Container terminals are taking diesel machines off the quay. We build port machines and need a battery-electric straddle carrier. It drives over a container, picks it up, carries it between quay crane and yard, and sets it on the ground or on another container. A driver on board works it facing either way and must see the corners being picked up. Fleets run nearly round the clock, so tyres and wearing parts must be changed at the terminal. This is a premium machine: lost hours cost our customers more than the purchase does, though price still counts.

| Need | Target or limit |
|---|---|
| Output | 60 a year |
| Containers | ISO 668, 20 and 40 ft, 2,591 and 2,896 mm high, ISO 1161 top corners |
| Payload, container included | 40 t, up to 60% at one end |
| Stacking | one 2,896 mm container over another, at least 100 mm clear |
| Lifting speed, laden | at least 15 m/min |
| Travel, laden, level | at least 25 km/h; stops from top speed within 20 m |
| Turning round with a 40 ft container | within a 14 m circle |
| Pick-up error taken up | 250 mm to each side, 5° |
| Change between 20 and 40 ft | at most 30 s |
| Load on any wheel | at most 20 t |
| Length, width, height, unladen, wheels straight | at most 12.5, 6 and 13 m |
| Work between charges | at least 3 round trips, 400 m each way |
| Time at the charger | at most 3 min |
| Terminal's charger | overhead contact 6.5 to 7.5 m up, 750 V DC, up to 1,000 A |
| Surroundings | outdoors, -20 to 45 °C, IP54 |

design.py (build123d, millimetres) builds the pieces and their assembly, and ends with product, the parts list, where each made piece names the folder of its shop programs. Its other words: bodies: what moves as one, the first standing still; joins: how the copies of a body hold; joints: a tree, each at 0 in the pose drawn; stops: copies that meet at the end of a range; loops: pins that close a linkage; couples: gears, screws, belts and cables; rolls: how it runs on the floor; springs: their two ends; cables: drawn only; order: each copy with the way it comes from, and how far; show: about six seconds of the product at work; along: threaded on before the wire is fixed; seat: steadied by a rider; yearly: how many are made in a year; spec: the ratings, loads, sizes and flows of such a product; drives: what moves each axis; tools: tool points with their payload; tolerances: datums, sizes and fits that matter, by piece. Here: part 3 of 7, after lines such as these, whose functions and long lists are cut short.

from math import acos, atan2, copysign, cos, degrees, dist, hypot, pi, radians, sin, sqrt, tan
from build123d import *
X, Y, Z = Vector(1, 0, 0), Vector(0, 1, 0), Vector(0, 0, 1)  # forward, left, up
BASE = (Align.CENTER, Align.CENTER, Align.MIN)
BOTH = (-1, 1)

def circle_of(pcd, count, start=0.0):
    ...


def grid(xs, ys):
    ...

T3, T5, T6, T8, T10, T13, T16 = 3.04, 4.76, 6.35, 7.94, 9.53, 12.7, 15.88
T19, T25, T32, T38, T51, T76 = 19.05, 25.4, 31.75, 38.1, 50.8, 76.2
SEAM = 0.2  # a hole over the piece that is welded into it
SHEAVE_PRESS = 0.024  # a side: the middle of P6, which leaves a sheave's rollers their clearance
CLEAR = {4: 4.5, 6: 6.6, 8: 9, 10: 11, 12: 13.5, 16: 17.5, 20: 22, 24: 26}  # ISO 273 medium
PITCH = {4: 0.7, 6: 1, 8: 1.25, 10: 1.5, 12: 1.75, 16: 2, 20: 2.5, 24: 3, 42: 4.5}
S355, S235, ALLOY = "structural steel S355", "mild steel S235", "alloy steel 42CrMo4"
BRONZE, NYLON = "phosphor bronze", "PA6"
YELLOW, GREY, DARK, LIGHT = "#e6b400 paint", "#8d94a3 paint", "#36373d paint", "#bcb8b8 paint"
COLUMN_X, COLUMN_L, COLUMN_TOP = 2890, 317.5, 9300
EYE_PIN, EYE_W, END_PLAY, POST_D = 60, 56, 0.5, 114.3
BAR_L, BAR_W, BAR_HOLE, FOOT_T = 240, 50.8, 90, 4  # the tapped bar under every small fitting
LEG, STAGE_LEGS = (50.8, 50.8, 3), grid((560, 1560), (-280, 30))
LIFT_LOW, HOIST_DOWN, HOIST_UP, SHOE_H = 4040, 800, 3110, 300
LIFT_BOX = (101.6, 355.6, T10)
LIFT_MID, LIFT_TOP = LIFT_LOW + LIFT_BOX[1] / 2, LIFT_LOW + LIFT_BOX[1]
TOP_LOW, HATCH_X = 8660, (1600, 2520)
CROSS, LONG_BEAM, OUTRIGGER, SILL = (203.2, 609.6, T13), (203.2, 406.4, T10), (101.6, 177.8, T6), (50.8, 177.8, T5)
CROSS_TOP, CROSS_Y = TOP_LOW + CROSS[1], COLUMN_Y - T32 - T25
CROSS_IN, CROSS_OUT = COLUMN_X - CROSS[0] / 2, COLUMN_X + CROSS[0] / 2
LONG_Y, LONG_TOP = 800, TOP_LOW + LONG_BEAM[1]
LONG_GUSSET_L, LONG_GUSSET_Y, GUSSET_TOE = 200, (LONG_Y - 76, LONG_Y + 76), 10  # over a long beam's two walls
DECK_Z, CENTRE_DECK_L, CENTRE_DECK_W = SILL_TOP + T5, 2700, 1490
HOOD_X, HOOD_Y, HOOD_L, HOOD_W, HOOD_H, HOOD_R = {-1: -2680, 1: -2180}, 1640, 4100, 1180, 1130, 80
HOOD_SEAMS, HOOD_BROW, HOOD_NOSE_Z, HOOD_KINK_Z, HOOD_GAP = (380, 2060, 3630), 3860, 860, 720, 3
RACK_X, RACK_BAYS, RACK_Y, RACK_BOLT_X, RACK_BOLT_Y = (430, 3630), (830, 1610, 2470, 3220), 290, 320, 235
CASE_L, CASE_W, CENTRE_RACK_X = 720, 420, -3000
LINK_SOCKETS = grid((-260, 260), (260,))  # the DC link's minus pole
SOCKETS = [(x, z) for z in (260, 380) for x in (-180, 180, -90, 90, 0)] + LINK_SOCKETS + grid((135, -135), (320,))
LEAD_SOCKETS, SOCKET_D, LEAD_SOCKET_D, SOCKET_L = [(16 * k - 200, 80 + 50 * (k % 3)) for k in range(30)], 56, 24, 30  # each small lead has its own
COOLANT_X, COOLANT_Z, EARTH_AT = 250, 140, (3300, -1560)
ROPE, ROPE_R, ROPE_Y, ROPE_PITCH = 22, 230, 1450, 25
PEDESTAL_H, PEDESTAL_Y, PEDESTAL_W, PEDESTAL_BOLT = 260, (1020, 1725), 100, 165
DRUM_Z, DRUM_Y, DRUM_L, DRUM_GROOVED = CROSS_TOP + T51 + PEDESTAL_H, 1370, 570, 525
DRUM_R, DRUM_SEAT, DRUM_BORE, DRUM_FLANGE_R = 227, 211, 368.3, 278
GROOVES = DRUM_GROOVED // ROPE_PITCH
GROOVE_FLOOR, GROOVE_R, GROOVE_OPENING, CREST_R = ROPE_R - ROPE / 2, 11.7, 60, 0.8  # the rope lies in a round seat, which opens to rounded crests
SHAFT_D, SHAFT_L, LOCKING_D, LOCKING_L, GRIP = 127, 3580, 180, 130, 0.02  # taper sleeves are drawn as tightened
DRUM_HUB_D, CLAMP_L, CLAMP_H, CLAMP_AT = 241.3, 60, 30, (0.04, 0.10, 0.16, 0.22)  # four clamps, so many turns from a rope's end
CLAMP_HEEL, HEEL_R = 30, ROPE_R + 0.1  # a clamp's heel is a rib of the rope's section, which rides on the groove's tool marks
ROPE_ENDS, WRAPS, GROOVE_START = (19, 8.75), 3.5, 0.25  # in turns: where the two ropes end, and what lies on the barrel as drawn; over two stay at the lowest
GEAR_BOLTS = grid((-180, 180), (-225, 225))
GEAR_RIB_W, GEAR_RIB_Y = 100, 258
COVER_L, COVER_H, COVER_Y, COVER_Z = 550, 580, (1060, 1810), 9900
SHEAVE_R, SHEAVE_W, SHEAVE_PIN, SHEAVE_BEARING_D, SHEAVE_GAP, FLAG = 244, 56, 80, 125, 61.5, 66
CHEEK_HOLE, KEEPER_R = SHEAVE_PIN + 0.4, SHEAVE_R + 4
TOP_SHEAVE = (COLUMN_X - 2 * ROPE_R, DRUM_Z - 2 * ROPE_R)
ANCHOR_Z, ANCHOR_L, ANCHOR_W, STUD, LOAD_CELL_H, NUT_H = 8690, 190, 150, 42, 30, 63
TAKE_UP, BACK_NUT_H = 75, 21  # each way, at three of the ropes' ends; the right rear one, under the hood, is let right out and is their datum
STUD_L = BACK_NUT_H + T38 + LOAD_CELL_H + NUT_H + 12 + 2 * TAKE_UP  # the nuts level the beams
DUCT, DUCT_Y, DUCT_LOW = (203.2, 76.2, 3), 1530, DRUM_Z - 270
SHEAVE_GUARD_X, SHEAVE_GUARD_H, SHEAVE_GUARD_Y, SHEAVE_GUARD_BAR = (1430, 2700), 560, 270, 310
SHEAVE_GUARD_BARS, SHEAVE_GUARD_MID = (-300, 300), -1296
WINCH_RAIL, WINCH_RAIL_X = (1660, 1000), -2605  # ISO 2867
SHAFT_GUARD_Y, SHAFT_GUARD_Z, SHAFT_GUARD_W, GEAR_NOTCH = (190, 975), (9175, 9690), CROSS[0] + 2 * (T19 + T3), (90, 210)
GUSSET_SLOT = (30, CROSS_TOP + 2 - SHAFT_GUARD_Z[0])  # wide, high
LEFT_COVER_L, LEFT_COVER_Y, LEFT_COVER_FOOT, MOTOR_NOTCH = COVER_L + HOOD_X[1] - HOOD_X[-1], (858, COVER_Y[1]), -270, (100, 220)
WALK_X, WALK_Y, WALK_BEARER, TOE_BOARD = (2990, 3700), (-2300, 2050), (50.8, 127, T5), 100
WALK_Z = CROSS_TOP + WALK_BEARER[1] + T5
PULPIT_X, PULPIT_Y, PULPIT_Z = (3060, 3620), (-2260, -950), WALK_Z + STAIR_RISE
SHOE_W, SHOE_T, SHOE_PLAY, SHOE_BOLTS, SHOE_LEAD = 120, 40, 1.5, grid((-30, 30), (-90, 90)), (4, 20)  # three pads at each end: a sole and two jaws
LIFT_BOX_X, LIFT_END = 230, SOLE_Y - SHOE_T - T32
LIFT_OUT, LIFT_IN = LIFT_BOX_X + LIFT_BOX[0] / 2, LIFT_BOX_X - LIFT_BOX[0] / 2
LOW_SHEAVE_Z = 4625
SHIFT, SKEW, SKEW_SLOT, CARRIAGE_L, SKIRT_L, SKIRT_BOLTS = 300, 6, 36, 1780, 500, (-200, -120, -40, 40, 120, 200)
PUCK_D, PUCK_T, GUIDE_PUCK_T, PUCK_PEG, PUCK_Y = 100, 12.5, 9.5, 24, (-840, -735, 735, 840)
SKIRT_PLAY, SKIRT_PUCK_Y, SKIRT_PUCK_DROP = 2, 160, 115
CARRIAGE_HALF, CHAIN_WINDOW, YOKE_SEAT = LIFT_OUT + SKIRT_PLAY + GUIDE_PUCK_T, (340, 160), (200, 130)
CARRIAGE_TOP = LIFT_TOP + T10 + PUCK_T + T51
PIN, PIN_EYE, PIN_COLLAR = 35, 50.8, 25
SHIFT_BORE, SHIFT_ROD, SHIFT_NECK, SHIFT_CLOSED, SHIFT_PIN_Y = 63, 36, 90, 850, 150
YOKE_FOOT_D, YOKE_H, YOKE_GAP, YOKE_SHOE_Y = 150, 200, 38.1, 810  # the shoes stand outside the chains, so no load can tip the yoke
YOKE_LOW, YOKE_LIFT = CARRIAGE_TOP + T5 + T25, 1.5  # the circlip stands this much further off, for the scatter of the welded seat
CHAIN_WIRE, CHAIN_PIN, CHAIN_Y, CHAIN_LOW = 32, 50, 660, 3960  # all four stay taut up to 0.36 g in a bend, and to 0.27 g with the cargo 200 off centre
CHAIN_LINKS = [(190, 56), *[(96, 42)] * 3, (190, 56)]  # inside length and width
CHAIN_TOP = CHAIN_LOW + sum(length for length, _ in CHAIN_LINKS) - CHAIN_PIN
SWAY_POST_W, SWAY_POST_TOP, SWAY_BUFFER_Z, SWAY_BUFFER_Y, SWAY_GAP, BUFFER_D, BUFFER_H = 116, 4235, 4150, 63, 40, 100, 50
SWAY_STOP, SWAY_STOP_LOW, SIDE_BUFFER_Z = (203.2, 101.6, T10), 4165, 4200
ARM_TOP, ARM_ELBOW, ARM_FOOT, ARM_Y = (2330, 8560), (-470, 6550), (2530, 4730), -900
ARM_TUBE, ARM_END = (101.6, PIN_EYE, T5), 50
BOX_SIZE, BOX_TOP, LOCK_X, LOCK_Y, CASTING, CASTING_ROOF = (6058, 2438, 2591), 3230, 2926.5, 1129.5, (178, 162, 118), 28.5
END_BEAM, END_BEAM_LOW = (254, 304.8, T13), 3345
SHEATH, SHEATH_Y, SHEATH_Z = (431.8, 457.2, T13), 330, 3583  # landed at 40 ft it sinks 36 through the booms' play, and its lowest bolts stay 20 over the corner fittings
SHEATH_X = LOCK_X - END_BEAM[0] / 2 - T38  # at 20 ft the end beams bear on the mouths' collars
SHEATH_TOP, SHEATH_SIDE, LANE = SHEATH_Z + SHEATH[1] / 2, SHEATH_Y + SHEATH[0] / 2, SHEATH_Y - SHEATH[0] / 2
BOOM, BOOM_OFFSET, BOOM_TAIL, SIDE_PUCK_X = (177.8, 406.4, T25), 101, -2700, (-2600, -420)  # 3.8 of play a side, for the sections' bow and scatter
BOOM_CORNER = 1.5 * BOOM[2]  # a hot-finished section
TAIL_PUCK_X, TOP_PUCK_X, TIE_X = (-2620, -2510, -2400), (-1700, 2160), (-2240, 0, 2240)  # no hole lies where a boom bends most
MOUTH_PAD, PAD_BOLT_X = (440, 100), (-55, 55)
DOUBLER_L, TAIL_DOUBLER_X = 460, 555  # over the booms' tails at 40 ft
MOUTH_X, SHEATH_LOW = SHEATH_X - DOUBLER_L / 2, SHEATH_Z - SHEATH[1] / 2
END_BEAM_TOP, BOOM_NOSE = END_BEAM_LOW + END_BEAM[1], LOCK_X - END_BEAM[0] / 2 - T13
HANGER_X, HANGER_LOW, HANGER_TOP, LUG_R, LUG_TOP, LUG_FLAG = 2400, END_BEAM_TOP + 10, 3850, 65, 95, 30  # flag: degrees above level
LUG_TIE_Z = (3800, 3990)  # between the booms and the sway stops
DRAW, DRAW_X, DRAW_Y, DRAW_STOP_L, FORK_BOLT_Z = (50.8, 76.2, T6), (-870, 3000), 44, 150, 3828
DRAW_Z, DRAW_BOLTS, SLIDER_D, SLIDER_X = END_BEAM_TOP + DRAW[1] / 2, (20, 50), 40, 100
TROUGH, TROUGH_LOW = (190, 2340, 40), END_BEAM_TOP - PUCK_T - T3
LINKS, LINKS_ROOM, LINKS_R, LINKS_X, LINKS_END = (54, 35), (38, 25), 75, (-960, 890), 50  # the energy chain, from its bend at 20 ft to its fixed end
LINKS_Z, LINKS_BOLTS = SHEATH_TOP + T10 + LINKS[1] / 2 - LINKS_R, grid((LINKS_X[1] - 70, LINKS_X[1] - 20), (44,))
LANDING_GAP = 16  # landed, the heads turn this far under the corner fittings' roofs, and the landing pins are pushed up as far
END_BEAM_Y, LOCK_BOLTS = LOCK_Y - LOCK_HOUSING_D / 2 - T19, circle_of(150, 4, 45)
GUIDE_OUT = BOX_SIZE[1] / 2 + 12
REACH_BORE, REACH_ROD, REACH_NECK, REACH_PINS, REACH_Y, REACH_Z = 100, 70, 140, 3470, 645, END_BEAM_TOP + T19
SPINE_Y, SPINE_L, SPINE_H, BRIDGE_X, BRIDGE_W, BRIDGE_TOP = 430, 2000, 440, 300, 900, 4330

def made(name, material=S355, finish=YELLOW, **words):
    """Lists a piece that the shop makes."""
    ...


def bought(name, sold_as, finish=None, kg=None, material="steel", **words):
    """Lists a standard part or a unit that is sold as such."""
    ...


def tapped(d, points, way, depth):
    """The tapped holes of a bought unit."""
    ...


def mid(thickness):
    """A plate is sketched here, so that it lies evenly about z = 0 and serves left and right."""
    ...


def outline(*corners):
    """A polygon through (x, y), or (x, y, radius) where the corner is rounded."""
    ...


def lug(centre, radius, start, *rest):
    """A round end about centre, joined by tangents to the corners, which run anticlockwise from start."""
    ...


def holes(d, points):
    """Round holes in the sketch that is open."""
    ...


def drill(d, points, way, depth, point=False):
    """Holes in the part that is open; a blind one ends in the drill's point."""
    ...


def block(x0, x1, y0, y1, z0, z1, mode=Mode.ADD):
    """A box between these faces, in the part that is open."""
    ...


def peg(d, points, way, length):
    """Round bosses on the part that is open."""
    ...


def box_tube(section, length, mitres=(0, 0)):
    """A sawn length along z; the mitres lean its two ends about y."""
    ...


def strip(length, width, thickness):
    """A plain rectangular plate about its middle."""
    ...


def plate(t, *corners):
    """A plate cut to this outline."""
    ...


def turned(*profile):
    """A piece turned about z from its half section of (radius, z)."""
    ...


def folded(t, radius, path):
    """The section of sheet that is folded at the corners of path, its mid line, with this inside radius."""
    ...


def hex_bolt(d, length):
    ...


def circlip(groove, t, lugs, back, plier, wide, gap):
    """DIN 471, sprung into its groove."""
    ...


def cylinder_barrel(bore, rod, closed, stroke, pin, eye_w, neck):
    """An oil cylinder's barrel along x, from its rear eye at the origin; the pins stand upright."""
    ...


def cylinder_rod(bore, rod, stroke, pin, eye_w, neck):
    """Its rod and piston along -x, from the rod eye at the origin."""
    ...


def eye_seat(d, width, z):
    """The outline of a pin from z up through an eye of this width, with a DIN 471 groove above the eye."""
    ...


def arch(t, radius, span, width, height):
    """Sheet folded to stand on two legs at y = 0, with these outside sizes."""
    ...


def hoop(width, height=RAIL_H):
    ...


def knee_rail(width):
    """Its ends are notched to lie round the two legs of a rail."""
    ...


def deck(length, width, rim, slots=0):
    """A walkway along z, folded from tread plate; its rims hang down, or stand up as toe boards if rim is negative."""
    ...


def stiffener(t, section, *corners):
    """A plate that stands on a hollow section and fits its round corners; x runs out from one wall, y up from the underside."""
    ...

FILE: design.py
@made("Hood back", S235, LIGHT)
def make_hood_back():
    half, top = HOOD_W / 2 - T3, HOOD_H - T3
    with BuildPart() as p:
        with BuildSketch(mid(T3)):
            add(outline((-half, 0), (half, 0), (half, top, HOOD_R), (-half, top, HOOD_R)))
            with Locations((DRUM_Y - HOOD_Y, DUCT_LOW - DECK_Z + 250)):
                RectangleRounded(DRUM_L + 20, 500, 30, mode=Mode.SUBTRACT)
        extrude(amount=T3)
    return p.part


@made("Rack rail", S235, DARK)
def make_rack_rail():
    with BuildPart() as p:
        block(*RACK_X, -BAR_W / 2, BAR_W / 2, 0, T25)
        drill(12, [(x + dx, 0, T25) for x, dx in grid(RACK_BAYS, (-RACK_BOLT_X, RACK_BOLT_X))], -Z, T25)
    return p.part


def case(height):
    """A unit's case on the foot that fits the rack, in the part that is open."""
    Box(CASE_L, 2 * RACK_BOLT_Y + BAR_W, T13, align=BASE)
    Box(CASE_L, CASE_W, height, align=BASE)
    drill(CLEAR[12], [(x, y, 0) for x, y in grid((-RACK_BOLT_X, RACK_BOLT_X), (-RACK_BOLT_Y, RACK_BOLT_Y))], Z, T13)


def coolant_ports():
    peg(25, [(s * COOLANT_X, -CASE_W / 2, COOLANT_Z) for s in BOTH], -Y, SOCKET_L)


def cabinet(height, sockets, cooled=False, link=False, leads=0):
    with BuildPart() as p:
        case(height)
        if cooled:
            coolant_ports()
        peg(SOCKET_D, [(x, -CASE_W / 2, z) for x, z in SOCKETS[:sockets] + LINK_SOCKETS * link], -Y, SOCKET_L)  # keyed
        if leads:
            peg(LEAD_SOCKET_D, [(x, -CASE_W / 2, z) for x, z in LEAD_SOCKETS[:leads]], -Y, SOCKET_L)
    return p.part


@bought("Battery pack", "lithium titanate pack 220 V 90 Ah, 1000 A, IP67, liquid cooled, with fuse, cell monitoring, protection and thermistors", "#55606e paint", 420, "aluminium 6061-T6")
def make_battery_pack():
    return cabinet(920, 3, True)


@bought("Contactor box", "DC switch box 750 V 1000 A: main and charge contactors, fuses, precharge, insulation monitor", LIGHT, 95)
def make_contactor_box():
    return cabinet(760, 10, link=True, leads=3)


@bought("Traction inverter", "twin inverter 650 V, 2 x 250 A peak, liquid cooled, safe torque off, 24 V brake outputs", "aluminium", 70, "aluminium A380")
def make_traction_inverter():
    return cabinet(560, 5, True, True)


@bought("Hoist inverter", "inverter 650 V, 600 A peak, liquid cooled, with chopper, safe torque off, 24 V brake output", "aluminium", 90, "aluminium A380")
def make_hoist_inverter():
    return cabinet(700, 5, True, True)


@bought("Control cabinet", "vehicle and safety controller with pump inverters 650 V, 3 x 80 A, two fused 650 V outlets and 30 keyed 24 V sockets", LIGHT, 130)
def make_control_cabinet():
    return cabinet(920, len(SOCKETS), leads=len(LEAD_SOCKETS))

@bought("Cooling unit", "liquid cooler with pump and fan, 24 V 600 W", "#77787c paint", 110, "aluminium A380")
def make_cooling_unit():
    with BuildPart() as p:
        case(800)
        coolant_ports()
        for s in BOTH:
            drill(560, [(0, s * CASE_W / 2, 450)], -Y * s, 25)  # fan and core
    return p.part


@bought("Brake resistor", "brake resistor 2.5 ohm 200 kW in a vented case", "#2a2c33 paint", 120)
def make_brake_resistor():
    with BuildPart() as p:
        case(780)
        for s, k in grid(BOTH, range(6)):
            block(-300, 300, s * CASE_W / 2 - 15, s * CASE_W / 2 + 15, 160 + 100 * k, 210 + 100 * k, Mode.SUBTRACT)
    return p.part


@bought("Low-voltage supply", "DC/DC converter 650 to 24 V, 200 A, with fuses and a 24 V 180 Ah buffer battery", DARK, 140)
def make_low_voltage_supply():
    return cabinet(480, 5, link=True)


@bought("Earth lug", "tubular cable lug, 95 mm2, for M8", "tinned copper", 0.05, "copper")
def make_earth_lug():
    with BuildPart() as p:
        block(-13, 30, -12.5, 12.5, 0, FOOT_T)
        peg(18, [(22, 0, 9)], X, 35)
        drill(13.5, [(32, 0, 9)], X, 25)
        drill(8.4, [(0, 0, 0)], Z, FOOT_T)
    return p.part


# ---------------------------------------------------------------- winch, sheaves and rope ends
@made("Pedestal pad")
def make_pedestal_pad():
    with BuildPart() as p:
        with BuildSketch(mid(T51)):
            Rectangle(2 * PEDESTAL_BOLT + 80, PEDESTAL_W - 30)
            holes(24, grid((-PEDESTAL_BOLT, PEDESTAL_BOLT), (0,)))
        extrude(amount=T51)
    return p.part


@made("Gearbox pad")
def make_gearbox_pad():
    with BuildPart() as p:
        with BuildSketch(mid(T51)):
            RectangleRounded(460, 540, 30)
            holes(24, GEAR_BOLTS)
        extrude(amount=T51)
    return p.part


@made("Gearbox rib")
def make_gearbox_rib():  # keeps the cross beam square under the winch's torque
    return stiffener(T13, CROSS, (-GUSSET_TOE, 2), (GUSSET_TOE, 2), (GEAR_RIB_W, CROSS[1] - GUSSET_TOE), (GEAR_RIB_W, CROSS[1]), (-GUSSET_TOE, CROSS[1]))


@made("Line shaft", ALLOY, "steel")
def make_line_shaft():  # 5 inch bar, ground to h8 as sold
    with BuildPart() as p:
        Cylinder(SHAFT_D / 2, SHAFT_L)
    return p.part


WINCH_DRIVE = "hoist geared motor: 200 kW 650 V, 1300 N m, with encoder, spring-applied brake 2000 N m, helical gearbox 100:1 and shrink disc"


@bought("Hoist geared motor", WINCH_DRIVE, "#35506e paint", 1850)
def make_hoist_geared_motor():
    foot, motor = T25 - PEDESTAL_H, (-520, 60)
    with BuildPart() as p:
        with BuildSketch(mid(360)):
            add(outline((-730, -120), (-330, foot), (250, foot), (250, 130), (120, 270), (-640, 270), (-730, 180)))
        extrude(amount=360)
        block(-230, 230, -PEDESTAL_H, foot, -270, 270)
        with Locations(motor):
            add(turned((0, -180), (225, -180), (225, -220), (205, -220), (205, -880), (225, -880), (225, -1020), (190, -1050), (0, -1050)))
            add(turned((0, 380), (150, 380), (170, 360), (170, 180), (0, 180)))  # brake
        with BuildSketch(Plane.XY.offset(-880)):
            with Locations(motor):
                with PolarLocations(212, 20):
                    Rectangle(24, 12)  # cooling fins
        extrude(amount=660)
        block(-620, -420, 260, 380, -560, -300)  # terminal box
        drill(200.2, [(0, 0, -180)], Z, 360)
        drill(CLEAR[24], [(x, foot, z) for x, z in GEAR_BOLTS], -Y, T25)
    return p.part


def sleeve(d, half, collar):
    """The part of a bought unit that grips the line shaft and turns with it."""
    side = [(d / 2, half + 0.1), (collar / 2, half + 0.1), (collar / 2, half + 8), (SHAFT_D / 2 - GRIP, half + 8)]
    return turned(*side, *[(r, -z) for r, z in side[::-1]])


@bought("Hoist output", WINCH_DRIVE, "steel", 55)
def make_hoist_output():
    return sleeve(200, 180, 240)


PEDESTAL = "bearing pedestal, centre height 260, with sealed spherical roller bearing on an adapter sleeve for a 5 inch shaft"


@bought("Drum pedestal", PEDESTAL, DARK, 45, "cast iron")
def make_drum_pedestal():
    foot = T25 - PEDESTAL_H
    with BuildPart() as p:
        with BuildSketch(mid(PEDESTAL_W - 20)):
            add(lug((0, 0), 135, (-135, foot), (135, foot)))
            with Locations((0, T25 / 2 - PEDESTAL_H)):
                Rectangle(2 * PEDESTAL_BOLT + 70, T25)
            holes(170.2, [(0, 0)])
        extrude(amount=PEDESTAL_W - 20)
        drill(CLEAR[24], [(s * PEDESTAL_BOLT, foot, 0) for s in BOTH], -Y, T25)
    return p.part


@bought("Drum bearing sleeve", PEDESTAL, "steel", 8)
def make_drum_bearing_sleeve():
    return sleeve(170, PEDESTAL_W / 2 - 10, 190)


def groove_at(turn):
    """Where a rope lies along the barrel, so many turns from its end."""
    return (turn - GROOVE_START) * ROPE_PITCH - DRUM_GROOVED / 2


def drum_blank():
    side = [(DRUM_R, DRUM_GROOVED / 2), (DRUM_SEAT, DRUM_GROOVED / 2), (DRUM_SEAT, DRUM_L / 2), (DRUM_BORE / 2, DRUM_L / 2)]
    return turned(*side, *[(r, -z) for r, z in side[::-1]])


def groove_section():
    """The rope's seat and the edges of its two crests, with x the radius and y along the barrel."""
    flare, rim, half = radians(GROOVE_OPENING / 2), DRUM_R + 0.05, ROPE_PITCH / 2 - 0.25
    apex = GROOVE_FLOOR + GROOVE_R - GROOVE_R / sin(flare)
    side = [(rim, (rim - apex) * tan(flare), CREST_R), (rim, half), (ROPE_R, half)]
    return outline((apex, 0, GROOVE_R), *side, *[(r, -z, *rounded) for r, z, *rounded in side[::-1]])


def clamp_turns():
    """Where the clamps' bolts stand: in the empty groove beside each rope's end."""
    return [end + 1 - back for end, back in grid(ROPE_ENDS, CLAMP_AT)]


@made("Drum barrel", S355, DARK)
def make_drum_barrel():  # one right-hand helical groove for both ropes
    with BuildPart(mode=Mode.PRIVATE) as groove:
        with BuildLine() as helix:
            Helix(ROPE_PITCH, ROPE_PITCH, DRUM_R)
        with BuildSketch(Plane.XZ):
            add(groove_section())
        sweep(path=helix.wire(), is_frenet=True)
    with BuildPart() as p:
        add(drum_blank())
        for k in range(-1, GROOVES + 1):
            with Locations((0, 0, groove_at(k))):
                add(groove.part, mode=Mode.SUBTRACT)
        for turn in clamp_turns():
            drill(16, [(0, 0, groove_at(turn))], (cos(2 * pi * turn), sin(2 * pi * turn), 0), 2 * DRUM_R)
    return p.part


@made("Left drum barrel", S355, DARK)
def make_left_drum_barrel():  # left-hand groove
    with BuildPart() as p:
        add(make_drum_barrel())
        mirror(about=Plane.XY, mode=Mode.REPLACE)
    return p.part


@made("Drum flange", S355, DARK)
def make_drum_flange():
    with BuildPart() as p:
        with BuildSketch(mid(T13)):
            Circle(DRUM_FLANGE_R)
            holes(2 * DRUM_SEAT + SEAM, [(0, 0)])
        extrude(amount=T13)
    return p.part


@made("Drum hub", S355, DARK)
def make_drum_hub():
    rim, bore = DRUM_HUB_D / 2, LOCKING_D / 2
    return turned((bore + 1, 0), (rim, 0), (rim, LOCKING_L), (bore + 1, LOCKING_L), (bore, LOCKING_L - 1), (bore, 1))


@made("Drum disc", S355, DARK)
def make_drum_disc():
    with BuildPart() as p:
        with BuildSketch(mid(T13)):
            Circle((DRUM_BORE - SEAM) / 2)
            holes(DRUM_HUB_D + SEAM, [(0, 0)])
            holes(20, circle_of((DRUM_BORE + DRUM_HUB_D) / 2, 2))  # vents
        extrude(amount=T13)
    return p.part


@bought("Locking ring", "keyless locking assembly for a 5 inch shaft, 127 x 180 x 130, 49 kN m", "blackened steel", 11)
def make_locking_ring():
    return turned((SHAFT_D / 2 - GRIP, 0), (LOCKING_D / 2 + GRIP, 0), (LOCKING_D / 2 + GRIP, LOCKING_L), (SHAFT_D / 2 - GRIP, LOCKING_L))


@bought("Rope clamp", "forged drum clamp plate for 22 mm rope, for one M16 bolt", "zinc steel", 0.8)
def make_rope_clamp():  # its heel lies in the groove beyond the bolt, and its own groove squeezes the rope by 0.5
    bounds = (GROOVE_FLOOR - 10, DRUM_R + CLAMP_H, -CLAMP_L / 2, CLAMP_L / 2, -1.5 * ROPE_PITCH, CLAMP_HEEL)
    with BuildPart() as p:
        block(*bounds)
        Cylinder(ROPE_R + 1, 4 * ROPE_PITCH, mode=Mode.SUBTRACT)
        with Locations((0, 0, ROPE_PITCH)):
            Torus(HEEL_R, ROPE / 2)
        block(*bounds, Mode.INTERSECT)
        with Locations((0, 0, -ROPE_PITCH)):
            Torus(ROPE_R - 0.5, ROPE / 2, mode=Mode.SUBTRACT)
        drill(CLEAR[16], [(0, 0, 0)], X, 2 * DRUM_R)
    return p.part


@bought("Clamp bolt, thread lock", "ISO4017 M16x65")
def make_clamp_bolt():  # grade 10.9, tightened to 280 N m
    return hex_bolt(16, 65)


@made("Rope duct", S235, DARK)
def make_rope_duct():  # keeps a front rope away from the cables in the hood
    return box_tube(DUCT, HOOD_L - 1.5 * T3)


@made("Sheave guard", S235, DARK)
def make_sheave_guard():  # two of them, of tread plate, cover the rope and its sheave, and are the landing beside the ladder's head
    top = SHEAVE_GUARD_H - T19
    with BuildPart() as p:
        with BuildSketch(mid(SHEAVE_GUARD_X[1] - SHEAVE_GUARD_X[0])):
            add(folded(T5, 6, [(SHEAVE_GUARD_BAR + 25, T5 / 2), (SHEAVE_GUARD_Y, T5 / 2), (SHEAVE_GUARD_Y, top), (0, top)]))
        extrude(amount=SHEAVE_GUARD_X[1] - SHEAVE_GUARD_X[0])
        drill(CLEAR[8], [(SHEAVE_GUARD_BAR, T5, x + s * BAR_HOLE) for x, s in grid(SHEAVE_GUARD_BARS, BOTH)], -Y, T5)
    return p.part


def drum_cover(length, span):
    wide = span[1] - span[0]
    with BuildPart() as p:
        with BuildSketch(mid(wide)):
            add(folded(T3, HOOD_R, [(-HOOD_GAP, T3 / 2), (T3 / 2 - length, T3 / 2), (T3 / 2 - length, -COVER_H)]))
        extrude(amount=wide)
        drill(CLEAR[8], [(-BAR_W / 2, T3, s * BAR_HOLE) for s in BOTH], -Y, T3)
    return p.part


def cover_cheek(length, *foot):
    return plate(T3, (-HOOD_GAP, 0), (T3 - length, 0, HOOD_R), (T3 - length, -COVER_H), *foot)


@made("Drum cover", S235, LIGHT)
def make_drum_cover():
    return drum_cover(COVER_L, COVER_Y)


@made("Drum cover cheek", S235, LIGHT)
def make_drum_cover_cheek():
    return cover_cheek(COVER_L, (-HOOD_GAP, 60 - COVER_H))


@made("Left drum cover", S235, DARK)
def make_left_drum_cover():
    inner = (LEFT_COVER_Y[1] - LEFT_COVER_Y[0]) / 2
    with BuildPart() as p:
        add(drum_cover(LEFT_COVER_L, LEFT_COVER_Y))
        block(-LEFT_COVER_L, MOTOR_NOTCH[0] - LEFT_COVER_L, -COVER_H, T3, inner - MOTOR_NOTCH[1], inner, Mode.SUBTRACT)  # for the hoist motor's end
    return p.part


@made("Left cover cheek", S235, DARK)
def make_left_cover_cheek():
    return cover_cheek(LEFT_COVER_L, (-HOOD_GAP, -COVER_H))


@made("Left cover wall", S235, DARK)
def make_left_cover_wall():  # stands on the long beam astride the shaft's guard, and shuts the drum and its ropes off from the deck
    rear, front = (s * (SHAFT_GUARD_W / 2 + 4) - COLUMN_X - HOOD_X[1] for s in BOTH)
    top, low = SHAFT_GUARD_Z[1] + 4 - COVER_Z, LONG_TOP - COVER_Z
    with BuildPart() as p:
        add(cover_cheek(LEFT_COVER_L - MOTOR_NOTCH[0], (rear, -COVER_H), (rear, top, HOOD_R), (front, top, HOOD_R), (front, low + 2), (-HOOD_GAP, low + 2)))
        drill(CLEAR[8], [(LEFT_COVER_FOOT + s * BAR_HOLE, low + BAR_W / 2, T3 / 2) for s in BOTH], -Z, T3)
    return p.part


@made("Shaft guard", S235, DARK)
def make_shaft_guard():
    long = SHAFT_GUARD_Y[1] - SHAFT_GUARD_Y[0]
    with BuildPart() as p:
        add(arch(T3, HOOD_R, SHAFT_GUARD_W, long, SHAFT_GUARD_Z[1] - SHAFT_GUARD_Z[0]))
        block(-SHAFT_GUARD_W, SHAFT_GUARD_W, 0, GEAR_NOTCH[1], long / 2 - GEAR_NOTCH[0], long / 2, Mode.SUBTRACT)  # for the gearbox's foot
        with Locations(*[(0, GUSSET_SLOT[1] / 2, sum(SHAFT_GUARD_Y) / 2 - y) for y in LONG_GUSSET_Y]):
            Box(2 * SHAFT_GUARD_W, GUSSET_SLOT[1], GUSSET_SLOT[0], mode=Mode.SUBTRACT)  # in both legs, so that it serves left and right
        drill(CLEAR[8], [(-SHAFT_GUARD_W / 2, BAR_W / 2, s * BAR_HOLE) for s in BOTH], X, SHAFT_GUARD_W)
    return p.part


@made("Winch rail", S235, DARK)
def make_winch_rail():
    return hoop(*WINCH_RAIL)


@made("Rail foot", S235, DARK)
def make_rail_foot():
    return strip(120, 50, T10)


@made("Winch knee rail", S235, DARK)
def make_winch_knee_rail():
    return knee_rail(WINCH_RAIL[0])


@made("Sheave", "ductile iron", DARK)
def make_sheave():
    half, bore, seat = SHEAVE_W / 2, SHEAVE_BEARING_D / 2 - SHEAVE_PRESS, ROPE / 2 + 1
    flank = (ROPE_R + 1 - seat * sin(radians(22.5)), seat * cos(radians(22.5)))
    side = [(SHEAVE_R, flank[1] + (SHEAVE_R - flank[0]) * tan(radians(22.5))), (SHEAVE_R, half), (200, half), (192, 12), (98, 12), (90, half), (bore + 1, half), (bore, half - 1)]
    with BuildPart() as p:
        with BuildSketch(Plane.XZ) as s:
            with BuildLine():
                Polyline(flank, *side, *[(r, -z) for r, z in side[::-1]], (flank[0], -flank[1]))
                ThreePointArc((flank[0], -flank[1]), (ROPE_R + 1 - seat, 0), flank)
            make_face()
            fillet([v for v in s.vertices() if abs(abs(v.Y) - 12) < 0.01], 8)
        revolve(axis=Axis.Z)
        drill(50, [(x, y, -half) for x, y in circle_of(290, 6)], Z, SHEAVE_W)
    return p.part


SHEAVE_BEARING = "sealed double-row cylindrical roller bearing for rope sheaves SL04 5016, 80 x 125 x 60"


@bought("Sheave bearing outer", SHEAVE_BEARING, "ground steel", 1.15)
def make_sheave_bearing_outer():
    return turned((52, -29.5), (SHEAVE_BEARING_D / 2, -29.5), (SHEAVE_BEARING_D / 2, 29.5), (52, 29.5), (52, 24), (56, 24), (56, -24), (52, -24))


@bought("Sheave bearing inner", SHEAVE_BEARING, "ground steel", 1.5)
def make_sheave_bearing_inner():
    return turned((SHEAVE_PIN / 2, -30), (51.95, -30), (51.95, -23.95), (55.95, -23.95), (55.95, 23.95), (51.95, 23.95), (51.95, 30), (SHEAVE_PIN / 2, 30))


def flag_pin(d, length):
    r = d / 2 - 0.04
    return turned((0, 0), (r, 0), (r, length), (r - 1.5, length + 4), (0, length + 4))


@made("Sheave pin", ALLOY, "zinc steel")
def make_sheave_pin():
    return flag_pin(SHEAVE_PIN, SHEAVE_GAP + 2 * T10)


@made("Pin flag", S235, "zinc steel")
def make_pin_flag():  # welded to a pin's end, it keeps the pin in and from turning
    with BuildPart() as p:
        with BuildSketch(mid(T6)):
            with Locations((FLAG / 2, 0)):
                SlotCenterToCenter(FLAG, 44)
            holes(CLEAR[8], [(FLAG, 0)])
            holes(20, [(0, 0)])  # plug weld
        extrude(amount=T6)
    return p.part


@made("Top sheave cheek")
def make_top_sheave_cheek():  # hooks over the cross beam's top and stands on its bottom corner, so that the wall between them isn't bent
    reach, low, top = CROSS_IN - TOP_SHEAVE[0], TOP_LOW + 2 * CROSS[2] - TOP_SHEAVE[1], CROSS_TOP - TOP_SHEAVE[1]
    far = reach + CROSS[0] - 2 * CROSS[2]
    with BuildPart() as p:
        with BuildSketch(mid(T10)):
            add(lug((0, 0), 100, (reach - 50, low), (reach, low), (reach, top, 2 * CROSS[2]), (far, top), (far, top + 25), (reach, top + 90)))
            holes(CHEEK_HOLE, [(0, 0)])
            holes(8, [(FLAG, 0)])
        extrude(amount=T10)
    return p.part


@made("Rope keeper", S355, DARK)
def make_rope_keeper():  # ties two cheeks together, and keeps a slack rope in its groove
    return strip(80, SHEAVE_GAP, T10)


@made("Anchor plate")
def make_anchor_plate():
    with BuildPart() as p:
        with BuildSketch(mid(T38)):
            Rectangle(ANCHOR_L, ANCHOR_W, align=(Align.MIN, Align.CENTER))
            holes(STUD + 1, [(ROPE_R - CROSS[0] / 2, 0)])
        extrude(amount=T38)
    return p.part


@made("Anchor gusset")
def make_anchor_gusset():  # runs up the whole wall, to the cross beam's top corner
    top = CROSS_TOP - 2 * CROSS[2] - ANCHOR_Z - T38
    return plate(T13, (0, 0), (ANCHOR_L, 0), (ANCHOR_L, 30), (100, 100, 40), (100, 220), (40, top), (0, top))


@bought("Rope terminal", "swaged rope terminal for 22 mm rope, with M42 stud", "zinc steel", 6,
        threads=[{"male": True, "d": STUD, "pitch": PITCH[STUD], "from": [0, 0, STUD_L], "to": [0, 0, 0]}])
def make_rope_terminal():
    return turned((0, -280), (20, -280), (26, -250), (26, -30), (36, -20), (36, 0), (STUD / 2, 0), (STUD / 2, STUD_L), (0, STUD_L))


@bought("Load cell", "ring load cell 200 kN, 24 V, for overload and slack rope", "stainless steel", 1.1)
def make_load_cell():
    return turned((STUD / 2 + 0.5, 0), (45, 0), (45, LOAD_CELL_H), (STUD / 2 + 0.5, LOAD_CELL_H))


def stud_nut(height):
    with BuildPart() as p:
        with BuildSketch():
            RegularPolygon(32.5, 6, major_radius=False)
            holes(STUD, [(0, 0)])
        extrude(amount=height)
    return p.part


@bought("Nut M42", "hexagon nut DIN 6330 M42, 63 high, set with thread lock", "zinc steel", 1.12, threads=tapped(STUD, [(0, 0, 0)], Z, NUT_H))
def make_nut_m42():
    return stud_nut(NUT_H)


@bought("Back nut M42", "thin hexagon nut ISO 4035 M42, set finger tight with thread lock", "zinc steel", 0.37, threads=tapped(STUD, [(0, 0, 0)], Z, BACK_NUT_H))
def make_back_nut_m42():  # keeps a slack rope's end on its load cell
    return stud_nut(BACK_NUT_H)


# ---------------------------------------------------------------- way over the front cross beam
@made("Walkway bearer")
def make_walkway_bearer():
    return box_tube(WALK_BEARER, WALK_X[1] - CROSS_IN)


@made("Walkway")
def make_walkway():
    return deck((WALK_Y[1] - WALK_Y[0]) / 2, WALK_X[1] - WALK_X[0], -TOE_BOARD)


@made("Pulpit leg", S235)
def make_pulpit_leg():
    return box_tube(LEG, PULPIT_Z - T5 - WALK_Z)


@made("Pulpit deck")
def make_pulpit_deck():
    return deck(PULPIT_Y[1] - PULPIT_Y[0], PULPIT_X[1] - PULPIT_X[0], -TOE_BOARD, 13)


# ---------------------------------------------------------------- lifting beams
@made("Lifting box", S355, DARK)
def make_lifting_box():
    return box_tube(LIFT_BOX, 2 * LIFT_END)


def shoe_plate(width, height, x):
    """A plate that carries a shoe so far from its middle."""
    with BuildPart() as p:
        with BuildSketch(mid(T32)):
            with Locations((-x, 0)):
                Rectangle(width, height)
            holes(CLEAR[12], SHOE_BOLTS)
        extrude(amount=T32)
    return p.part


@made("Lifting end plate", S355, DARK)
def make_lifting_end_plate():
    return shoe_plate(2 * LIFT_OUT, LIFT_BOX[1], 0)


def shoe_face():
    """A shoe's running face along its height, with a lead-in at each end."""
    half, (deep, long) = SHOE_H / 2, SHOE_LEAD
    return [(-half, SHOE_T - deep), (long - half, SHOE_T), (half - long, SHOE_T), (half, SHOE_T - deep)]


@made("Slide shoe", NYLON, "black plastic")
def make_slide_shoe():
    with BuildPart() as p:
        with BuildSketch(Plane.YZ):
            add(outline((-SHOE_H / 2, 0), *shoe_face(), (SHOE_H / 2, 0)))
        extrude(amount=SHOE_W / 2, both=True)
        drill(12, [(x, y, 0) for x, y in SHOE_BOLTS], Z, SHOE_T)
    return p.part


@made("Shoe cheek", S355, DARK)
def make_shoe_cheek():  # a pair of them carries the jaws, and takes the braking and driving forces
    return shoe_plate(SHOE_W + SHOE_T, SHOE_H, SHOE_T / 2)


@made("Slide strip", "stainless steel 304", "stainless steel")
def make_slide_strip():  # bare and greased: the carriage's pucks run on it
    return strip(LIFT_BOX[0], CARRIAGE_L + 2 * SHIFT, T10)


@made("Low sheave cheek", S355, DARK)
def make_low_sheave_cheek():
    deck, tongue = LIFT_TOP - LOW_SHEAVE_Z, LIFT_TOP - LOW_SHEAVE_Z - 90
    with BuildPart() as p:
        with BuildSketch(mid(T10)):
            add(lug((0, 0), 100, (-LIFT_OUT + 20, deck), (-LIFT_IN, deck), (-LIFT_IN, tongue), (LIFT_IN, tongue), (LIFT_IN, deck), (LIFT_OUT - 20, deck)))
            holes(CHEEK_HOLE, [(0, 0)])
            holes(8, [(FLAG, 0)])
        extrude(amount=T10)
    return p.part


@made("Carriage", S355, DARK)
def make_carriage():
    with BuildPart() as p:
        with BuildSketch(mid(T51)):
            Rectangle(2 * CARRIAGE_HALF, CARRIAGE_L)
            RectangleRounded(*[size + SEAM for size in YOKE_SEAT], 25, mode=Mode.SUBTRACT)
            with Locations(*[(0, s * CHAIN_Y) for s in BOTH]):
                RectangleRounded(*CHAIN_WINDOW, 40, mode=Mode.SUBTRACT)
            holes(PUCK_PEG, grid((-LIFT_BOX_X, LIFT_BOX_X), PUCK_Y))
        extrude(amount=T51)
        for s in BOTH:
            drill(12, [(s * CARRIAGE_HALF, y, 0) for y in SKIRT_BOLTS], -X * s, 34, point=True)
    return p.part


def yoke_seat_blank():
    with BuildPart() as p:
        with BuildSketch(mid(T51)):
            RectangleRounded(*YOKE_SEAT, 25)
        extrude(amount=T51)
    return p.part


@made("Yoke seat", S355, DARK)
def make_yoke_seat():  # welded into the carriage, which is too long for the mill
    with BuildPart() as p:
        add(yoke_seat_blank())
        drill(EYE_PIN + SEAM, [(0, 0, T51 / 2)], -Z, T51)
    return p.part


@made("Slotted yoke seat", S355, DARK)
def make_slotted_yoke_seat():  # the slot lets the spreader skew
    with BuildPart() as p:
        add(yoke_seat_blank())
        with BuildSketch(mid(T51)):
            with Locations((-SKEW_SLOT / 2, 0)):
                SlotCenterToCenter(SKEW_SLOT + 4, EYE_PIN + SEAM)
        extrude(amount=T51, mode=Mode.SUBTRACT)
    return p.part


@made("Carriage rib", S355, DARK)
def make_carriage_rib():  # under a yoke's shoe
    half = LIFT_IN - 15
    return plate(T32, (-half, 0), (-half, -30), (-60, -110), (60, -110), (half, -30), (half, 0))


@made("Sway stop", S355, DARK)
def make_sway_stop():  # hangs under the carriage, for the buffers that end a swing to the side
    return box_tube(SWAY_STOP, CARRIAGE_TOP - T51 - SWAY_STOP_LOW)


@bought("Sway buffer", "polyurethane crane buffer 100 x 50 on a steel base with M16 stud, 60 kN", "black rubber", 0.8, "rubber NR",
        threads=[{"male": True, "d": 16, "pitch": PITCH[16], "from": [0, 0, 0], "to": [0, 0, -22]}])
def make_sway_buffer():
    return turned((0, -22), (8, -22), (8, 0), (BUFFER_D / 2, 0), (BUFFER_D / 2, BUFFER_H, 12), (0, BUFFER_H))


@made("Carriage skirt", S355, DARK)
def make_carriage_skirt():  # hooks under the beam
    drop = CARRIAGE_TOP - T51 / 2 - LIFT_LOW + 4 + T16 / 2
    with BuildPart() as p:
        with BuildSketch(mid(SKIRT_L)):
            add(folded(T16, 37, [(T16 / 2, T51 / 2), (T16 / 2, -drop), (-100, -drop)]))
        extrude(amount=SKIRT_L)
        drill(CLEAR[12], [(0, 0, y) for y in SKIRT_BOLTS], X, T16)
        drill(PUCK_PEG, [(0, -SKIRT_PUCK_DROP, s * SKIRT_PUCK_Y) for s in BOTH], X, T16)
    return p.part


def puck(t, d=PUCK_D):
    """Its knurled peg holds it while it is fitted; in use, what slides on it keeps it in."""
    peg_r = PUCK_PEG / 2 + 0.045
    return turned((0, -11), (peg_r - 1, -11), (peg_r, -10), (peg_r, 0), (d / 2, 0), (d / 2, t - 3), (d / 2 - 3, t), (0, t))


@made("Wear puck", NYLON, "black plastic")
def make_wear_puck():
    return puck(PUCK_T)


@made("Guide puck", NYLON, "black plastic")
def make_guide_puck():  # thinner, so that the booms have play
    return puck(GUIDE_PUCK_T)


def stub(height, d):
    return turned((0, 0), (d / 2, 0), (d / 2, height), *eye_seat(PIN, PIN_EYE, height))


@made("Stub pin", ALLOY, "steel")
def make_stub_pin():
    return stub(PIN_COLLAR, 50.8)


@made("Shift post", ALLOY, DARK)
def make_shift_post():
    return stub(CARRIAGE_TOP + PIN_COLLAR - LIFT_TOP - T25, 63.5)


@made("Post foot", S355, DARK)
def make_post_foot():
    return strip(LIFT_BOX[0], 180, T25)


@bought("Pin circlip", "shaft circlip DIN 471 35 x 1.5, groove 33 x 1.6", "blackened spring steel", 0.004, "spring steel")
def make_pin_circlip():
    return circlip(33, 1.5, 5.6, 3.9, 2.5, 5.0, 5.0)


SHIFT_CYLINDER = "hydraulic cylinder 63/36 x 600, 160 bar, eyes for 35 mm pins, with stroke sensor"


@bought("Shift cylinder barrel", SHIFT_CYLINDER, "#c4c6cc paint", 8)
def make_shift_cylinder_barrel():
    return cylinder_barrel(SHIFT_BORE, SHIFT_ROD, SHIFT_CLOSED, 2 * SHIFT, PIN, PIN_EYE, SHIFT_NECK)


@bought("Shift cylinder rod", SHIFT_CYLINDER, "chrome", 7.5)
def make_shift_cylinder_rod():
    return cylinder_rod(SHIFT_BORE, SHIFT_ROD, 2 * SHIFT, PIN, PIN_EYE, SHIFT_NECK)


def thrust_washer(shaft, d):
    with BuildPart() as p:
        with BuildSketch():
            Circle(d / 2)
            holes(shaft + 0.5, [(0, 0)])
        extrude(amount=T5)
    return p.part


@made("Yoke washer", BRONZE, "bronze")
def make_yoke_washer():
    return thrust_washer(EYE_PIN, YOKE_FOOT_D - 20)


@made("Yoke foot", S355, DARK)
def make_yoke_foot():  # the pivot for the skew; it carries no weight
    return turned((0, -T25), (YOKE_FOOT_D / 2, -T25), (YOKE_FOOT_D / 2, 0), *eye_seat(EYE_PIN, T5 + T51 + YOKE_LIFT, 0))


@made("Yoke shoe", S355, DARK)
def make_yoke_shoe():  # its spigot takes the greased washer along
    r = EYE_PIN / 2
    return turned((0, -T25), (YOKE_FOOT_D / 2, -T25), (YOKE_FOOT_D / 2, 0), (r, 0), (r, 3), (r - 0.5, 3.5), (0, 3.5))


@made("Yoke plate", S355, DARK)
def make_yoke_plate():
    pin, end = CHAIN_TOP - YOKE_LOW, YOKE_SHOE_Y + YOKE_FOOT_D / 2
    with BuildPart() as p:
        with BuildSketch(mid(T25)):
            add(outline((-end, 0), (end, 0), (end, 70, 40), (CHAIN_Y + 60, YOKE_H, 40), (-CHAIN_Y - 60, YOKE_H, 40), (-end, 70, 40)))
            holes(CHAIN_PIN, [(s * CHAIN_Y, pin) for s in BOTH])
            holes(8, [(s * (CHAIN_Y - FLAG), pin) for s in BOTH])
        extrude(amount=T25)
    return p.part


@made("Chain pin", ALLOY, "zinc steel")
def make_chain_pin():
    return flag_pin(CHAIN_PIN, YOKE_GAP + 2 * T25)


def chain_link(length, width):
    """Upright, with its inside from z = 0 to length."""
    r = (width + CHAIN_WIRE) / 2 + 0.05
    with BuildPart() as p:
        with BuildSketch(Plane(origin=(0, 0, length / 2), x_dir=X, z_dir=-Y), mode=Mode.PRIVATE) as path:
            SlotCenterToCenter(length - width, 2 * r, rotation=90)
        with BuildSketch(Plane.XY.offset(length / 2)):
            with Locations((r, 0)):
                Circle(CHAIN_WIRE / 2 - 0.1)
        sweep(path=path.sketch.face().outer_wire())
    return p.part


@bought("Chain", "lifting chain EN 818-2 grade 8, 32 x 96, 31.5 t, three links and two end links 190 x 56 inside, 35 over the welds", "blackened steel", 13.3)
def make_chain():
    z = -CHAIN_PIN / 2
    with BuildPart() as p:
        for k, (length, width) in enumerate(CHAIN_LINKS):
            with Locations(Location((0, 0, z), (0, 0, 90 * k))):
                add(chain_link(length, width))
            if k:
                peg(8, [(0, 0, z - 5)], Z, 10)  # where the links bear
            z += length
    return p.part


def folding_arm(length, pins):
    with BuildPart() as p:
        add(box_tube(ARM_TUBE, length + 2 * ARM_END))
        drill(PIN, [(0, -PIN_EYE, ARM_END + z) for z in pins], Y, 2 * PIN_EYE)
    return p.part


@made("Upper cable arm")
def make_upper_cable_arm():
    return folding_arm(dist(ARM_TOP, ARM_ELBOW), [0])


@made("Lower cable arm")
def make_lower_cable_arm():
    return folding_arm(dist(ARM_FOOT, ARM_ELBOW), [0, dist(ARM_FOOT, ARM_ELBOW)])


def arm_plate_lug(*foot):
    with BuildPart() as p:
        with BuildSketch(mid(T19)):
            add(lug((0, 0), 50, *foot))
        extrude(amount=T19)
    return p.part


@made("Upper arm lug", S355, DARK)
def make_upper_arm_lug():
    return arm_plate_lug((110, TOP_LOW - ARM_TOP[1]), (-110, TOP_LOW - ARM_TOP[1]))


@made("Lower arm lug", S355, DARK)
def make_lower_arm_lug():  # on the side of the box, clear of the carriage
    x, z = COLUMN_X - LIFT_OUT - ARM_FOOT[0], LIFT_TOP - ARM_FOOT[1] - 2 * T10
    return arm_plate_lug((-50, z - 100), (x - 30, z - 310), (x, z - 310), (x, z), (50, z + 20))

# ---------------------------------------------------------------- spreader
def sheath(s):
    """It holds two booms side by side, the front one nearer the middle; y is up."""
    with BuildPart() as p:
        add(box_tube(SHEATH, 2 * SHEATH_X))
        drill(CLEAR[20], [(-e * s * BOOM_OFFSET, 0, SHEATH_X + e * MOUTH_X + x) for e, x in grid(BOTH, PAD_BOLT_X)], -Y, SHEATH[1])
    return p.part


@made("Left sheath")
def make_left_sheath():
    return sheath(1)


@made("Right sheath")
def make_right_sheath():
    return sheath(-1)


@made("Tail doubler")
def make_tail_doubler():  # takes the pucks' load to the sheath's sides
    return strip(DOUBLER_L, SHEATH[0] - 4 * SHEATH[2], T38)


@made("Mouth doubler")
def make_mouth_doubler():
    with BuildPart() as p:
        add(make_tail_doubler())
        drill(20, [(x, BOOM_OFFSET, T38 / 2) for x in PAD_BOLT_X], -Z, T38)
    return p.part


@made("Mouth pad", NYLON, "black plastic")
def make_mouth_pad():  # the tips of two bolts hold it; without them it draws out of the mouth, and so does the boom
    with BuildPart() as p:
        Box(*MOUTH_PAD, PUCK_T)
        drill(21, [(x, 0, PUCK_T / 2) for x in PAD_BOLT_X], -Z, PUCK_T)
    return p.part


@bought("Pad bolt, thread lock", "ISO4017 M20x60")
def make_pad_bolt():
    return hex_bolt(20, 60)


@made("Mouth collar")
def make_mouth_collar():  # stiffens the mouth, and stops the end beam at 20 ft
    half, inner, low, top = SHEATH[0] / 2 + T25, SHEATH[0] / 2 - SHEATH[2], -SHEATH[1] / 2, 20
    side = [(half, low - T38, 30), (half, top), (inner, top), (inner, low + SHEATH[2], SHEATH[2])]
    return plate(T38, *side, *[(-y, *rest) for y, *rest in side[::-1]])


@made("Sheath tie")
def make_sheath_tie():
    return box_tube(END_BEAM, 2 * LANE)


def hanger(*top):
    """The outline of a plate that lies on a sheath's side and reaches over the end beam, about the chains' low pins."""
    back, mouth, low = HANGER_X - COLUMN_X, SHEATH_X - COLUMN_X, SHEATH_LOW + 2 * SHEATH[2]
    return outline(*[(x, z - CHAIN_LOW, *r) for x, z, *r in ((back, low), (mouth, low), (mouth, HANGER_LOW, 45), *top)])


@made("Hanger cheek")
def make_hanger_cheek():  # holds a pair of chain lugs, and takes their pull into the sheath's outer side
    half, seat, top = YOKE_GAP / 2 + T25, CHAIN_LOW - LUG_R, CHAIN_LOW + LUG_TOP - 10
    with BuildPart() as p:
        with BuildSketch(mid(T32)):
            add(hanger((0, HANGER_LOW), (85, SHEATH_TOP), (85, top), (half, top), (half, seat), (-half, seat), (-half, top), (-85, top), (-115, HANGER_TOP + 20, 60),
                       (HANGER_X - COLUMN_X, SHEATH_TOP - 2 * SHEATH[2])))
            holes(20, [(s * (half - 6), -LUG_R + 6) for s in BOTH])  # relief for the lugs' corners
        extrude(amount=T32)
    return p.part


@made("Sway post")
def make_sway_post():  # two rise from the sheaths' inner sides between a lifting beam's boxes; their buffers end a swing before a chain meets steel
    half, back = SWAY_POST_W / 2, HANGER_X - COLUMN_X
    with BuildPart() as p:
        with BuildSketch(mid(T25)):
            add(hanger((half, HANGER_LOW), (half, SWAY_POST_TOP), (-half, SWAY_POST_TOP), (-half, LIFT_LOW + 30), (-115, HANGER_TOP, 80), (back, HANGER_TOP)))
            holes(16, [(0, SIDE_BUFFER_Z - CHAIN_LOW)])
        extrude(amount=T25)
        drill(12, [(back, FORK_BOLT_Z - CHAIN_LOW, 0)], X, 34, point=True)
    return p.part


def buffer_seat(length, width, spots):
    with BuildPart() as p:
        with BuildSketch(mid(T25)):
            Rectangle(length, width)
            holes(16, spots)
        extrude(amount=T25)
    return p.part


@made("Buffer plate")
def make_buffer_plate():  # ties two sway posts; its two buffers share the 77 kN of a laden emergency stop
    return buffer_seat(2 * LANE, BUFFER_D + 30, [(s * SWAY_BUFFER_Y, 0) for s in BOTH])


@made("Buffer pad")
def make_buffer_pad():
    return buffer_seat(BUFFER_D + 10, BUFFER_D + 10, [(0, 0)])


@made("Chain lug")
def make_chain_lug():  # runs from the sway post, through the hanger cheek, out to the chain; it dips under the sway stop
    root, (low, high), a = LANE - CHAIN_Y, [z - CHAIN_LOW for z in LUG_TIE_Z], radians(LUG_FLAG)
    with BuildPart() as p:
        with BuildSketch(mid(T25)):
            add(lug((0, 0), LUG_R, (-70, LUG_TOP), (-170, LUG_TOP), (-270, high, 60), (root, high), (root, low), (-220, low), (-125, -LUG_R)))
            holes(CHAIN_PIN, [(0, 0)])
            holes(8, [(-FLAG * cos(a), FLAG * sin(a))])
        extrude(amount=T25)
    return p.part


@made("Lug tie")
def make_lug_tie():  # between the sway posts: it makes one beam of the left and right lugs, so that the chains don't twist the sheaths
    return strip(2 * (LANE - T25), LUG_TIE_Z[1] - LUG_TIE_Z[0], T25)


@made("Draw tube")
def make_draw_tube():  # runs between the sheaths with the locks' lines inside it, tows the energy chain, and carries the 40 ft stops
    with BuildPart() as p:
        add(box_tube(DRAW, DRAW_X[1] - DRAW_X[0]))
        drill(8, [(0, 0, x) for x in DRAW_BOLTS], Y, DRAW[1])
        drill(PUCK_PEG, [(0, 0, SLIDER_X)], -Y, DRAW[1])
    return p.part


@made("Draw stop")
def make_draw_stop():
    return strip(DRAW_STOP_L, DRAW[1] - 4 * DRAW[2], T13)


@made("Stop fork")
def make_stop_fork():  # lies behind the sway posts, and stops a draw tube at 40 ft; without it the end frame draws right out
    half, top, (a, b) = LANE - 1, HANGER_TOP - END_BEAM_TOP, (DRAW_Y + s * (DRAW[0] / 2 + 4) for s in BOTH)
    side = [(half, 0), (half, top - 35), (half + 12, top - 35), (half + 12, top)]
    with BuildPart() as p:
        with BuildSketch(mid(T38)):
            add(outline((a, 0), (a, DRAW[1] + 15, 15), (b, DRAW[1] + 15, 15), (b, 0), *side, *[(-y, z) for y, z in side[::-1]]))
            holes(CLEAR[12], [(s * (LANE - T25 / 2), FORK_BOLT_Z - END_BEAM_TOP) for s in BOTH])
        extrude(amount=T38)
    return p.part


@bought("Fork bolt, thread lock", "ISO4017 M12x60")
def make_fork_bolt():
    return hex_bolt(12, 60)


@made("Draw slider", NYLON, "black plastic")
def make_draw_slider():  # carries a draw tube's tail in the trough
    return puck(PUCK_T, SLIDER_D)


@made("Chain trough", S235)
def make_chain_trough():
    return arch(T3, 5, *TROUGH)


@made("Chain shelf", S235)
def make_chain_shelf():  # holds an energy chain's fixed end out over the trough
    with BuildPart() as p:
        with BuildSketch(mid(T10)):
            with Locations((LINKS_X[1], -LINKS[0] / 2)):
                Rectangle(90, 190, align=(Align.MAX, Align.MIN))
            holes(8, LINKS_BOLTS)
        extrude(amount=T10)
    return p.part


ENERGY_CHAIN = "polyamide energy chain, 38 x 25 inside, radius 75, 46 links of 46, with end brackets and strain relief"


@bought("Energy chain", ENERGY_CHAIN, "black plastic", 1.6, "PA6-GF30")
def make_energy_chain():
    bend, fixed = LINKS_X
    with BuildPart() as p:
        with BuildLine(Plane.XZ) as path:
            Line((fixed, LINKS_R), (bend, LINKS_R))
            ThreePointArc((bend, LINKS_R), (bend - LINKS_R, 0), (bend, -LINKS_R))
            Line((bend, -LINKS_R), (DRAW_X[0] - LINKS_END, -LINKS_R))
        with BuildSketch(Plane.YZ.offset(fixed)):
            with Locations((0, LINKS_R)):
                Rectangle(*LINKS)
                Rectangle(*LINKS_ROOM, mode=Mode.SUBTRACT)
        sweep(path=path.wire())
        with Locations(*[(x, 0, LINKS_R) for x in range(bend + 23, fixed - 90, 46)]):  # open between the crossbars
            Box(26, LINKS_ROOM[0], LINKS[1], mode=Mode.SUBTRACT)
        seat = LINKS_R - LINKS[1] / 2
        block(fixed - 90, fixed, LINKS[0] / 2, 60, seat, seat + FOOT_T)
        drill(CLEAR[8], [(x, y, seat) for x, y in LINKS_BOLTS], Z, FOOT_T)
    return p.part


@bought("Energy chain bracket", ENERGY_CHAIN, "zinc steel", 0.3)
def make_energy_chain_bracket():  # the moving end
    tail, top, (wide, high) = DRAW_X[0], END_BEAM_TOP + DRAW[1] - LINKS_Z, LINKS
    with BuildPart() as p:
        with BuildSketch(Plane.YZ.offset(tail - LINKS_END)):
            with Locations((0, -LINKS_R)):
                Rectangle(wide, high)
                Rectangle(wide - 6, high - 6, mode=Mode.SUBTRACT)
        extrude(amount=LINKS_END - 1)
        block(tail - 1 - FOOT_T, tail - 1, -15, 15, high / 2 - LINKS_R, top)
        block(tail - 1 - FOOT_T, tail + DRAW_BOLTS[1] + 15, -15, 15, top, top + FOOT_T)
        drill(CLEAR[8], [(tail + x, 0, top) for x in DRAW_BOLTS], Z, FOOT_T)
    return p.part


@made("Spine")
def make_spine():
    with BuildPart() as p:
        with BuildSketch(mid(T13)):
            step = TAIL_DOUBLER_X + DOUBLER_L / 2 - BRIDGE_X - T13 / 2
            add(outline((0, T38), (step, T38), (step, 0), (SPINE_L, 0), (SPINE_L, 150), (SPINE_L - 200, SPINE_H), (0, SPINE_H)))
            with Locations((400, 170), (1000, 170), (1550, 170)):
                SlotOverall(380, 170, mode=Mode.SUBTRACT)
        extrude(amount=T13)
    return p.part


@made("Spine flange")
def make_spine_flange():
    return strip(SPINE_L - 200, 200, T13)


@made("Bridge plate")
def make_bridge_plate():
    low, top = SHEATH_Z - 160, BRIDGE_TOP - T6
    half = [(SHEATH_SIDE, SHEATH_TOP), (SHEATH_SIDE, low), (BRIDGE_W, low), (BRIDGE_W, top - 260), (BRIDGE_W - 300, top)]
    with BuildPart() as p:
        with BuildSketch(mid(T13)):
            add(outline(*[(y, z - SHEATH_TOP) for y, z in half], *[(-y, z - SHEATH_TOP) for y, z in half[::-1]]))
            with Locations(*[(s * REACH_Y, REACH_Z + 110 - SHEATH_TOP) for s in BOTH]):
                SlotOverall(290, 130, rotation=90, mode=Mode.SUBTRACT)  # for the telescope cylinders
            holes(220, grid((-190, 190), (240,)))
            RectangleRounded(2 * LANE, 140, 25, mode=Mode.SUBTRACT)  # for the energy chains
        extrude(amount=T13)
    return p.part


@made("Bridge roof")
def make_bridge_roof():
    wide, top = 2 * BRIDGE_X - T13, -T6 / 2 - 8
    with BuildPart() as p:
        with BuildSketch(mid(wide)):
            add(folded(T6, 16, [(20 - BRIDGE_W, top - 250), (308 - BRIDGE_W, top), (BRIDGE_W - 308, top), (BRIDGE_W - 20, top - 250)]))
        extrude(amount=wide)
    return p.part


@made("Cylinder bracket")
def make_cylinder_bracket():  # runs on to the bridge plate
    ahead = REACH_PINS - LOCK_X - BRIDGE_X - T13 / 2
    return plate(T25, (-225, 0), (ahead, 0), (ahead, 30), (65, 55, 20), (45, 145), (-50, 145), (-225, 20))


@made("Pin pad")
def make_pin_pad():  # takes a cylinder's pin to both sides of the end beam
    return strip(END_BEAM[0] - 4 * END_BEAM[2], 130, T19)


@made("Boom")
def make_boom():
    with BuildPart() as p:
        add(box_tube((*BOOM, BOOM_CORNER), BOOM_NOSE - BOOM_TAIL))
        for xs, way in ((TAIL_PUCK_X + TOP_PUCK_X, Y), (TAIL_PUCK_X[:1], -Y), (SIDE_PUCK_X, X), (SIDE_PUCK_X, -X)):  # one side's holes stay open
            drill(PUCK_PEG, [(0, 0, x - BOOM_TAIL) for x in xs], way, BOOM[1])
    return p.part


@made("Boom cap")
def make_boom_cap():
    with BuildPart() as p:
        with BuildSketch(mid(T13)):
            RectangleRounded(BOOM[0], BOOM[1], BOOM_CORNER)
        extrude(amount=T13)
    return p.part


@made("Boom gusset")
def make_boom_gusset():  # ties the end beam's top to a boom's, so that the beam stays square under the locks' load
    (wide, high, _), top = END_BEAM, SHEATH_Z + BOOM[1] / 2 - END_BEAM_LOW - GUSSET_TOE
    return stiffener(T19, END_BEAM, (-wide, high - GUSSET_TOE), (-GUSSET_TOE, high - GUSSET_TOE), (-GUSSET_TOE, high + GUSSET_TOE), (GUSSET_TOE - wide, top), (-wide, top))


@made("End beam")
def make_end_beam():
    return box_tube(END_BEAM, 2 * END_BEAM_Y)


@made("End beam cap")
def make_end_beam_cap():
    return strip(END_BEAM[0], END_BEAM_TOP - BOX_TOP - LANDING_GAP - 2, T19)


@made("Lock cheek")
def make_lock_cheek():
    out = GUIDE_OUT - END_BEAM_Y - T19
    return plate(T13, (0, LANDING_GAP + 2), (out, LANDING_GAP + 2), (out, 170), (40, END_BEAM_TOP - BOX_TOP), (0, END_BEAM_TOP - BOX_TOP))


@made("Corner guide")
def make_corner_guide():
    with BuildPart() as p:
        with BuildSketch(mid(END_BEAM[0])):
            add(folded(T13, 20, [(T13 / 2, 170), (T13 / 2, -60), (100, -220)]))
        extrude(amount=END_BEAM[0])
    return p.part
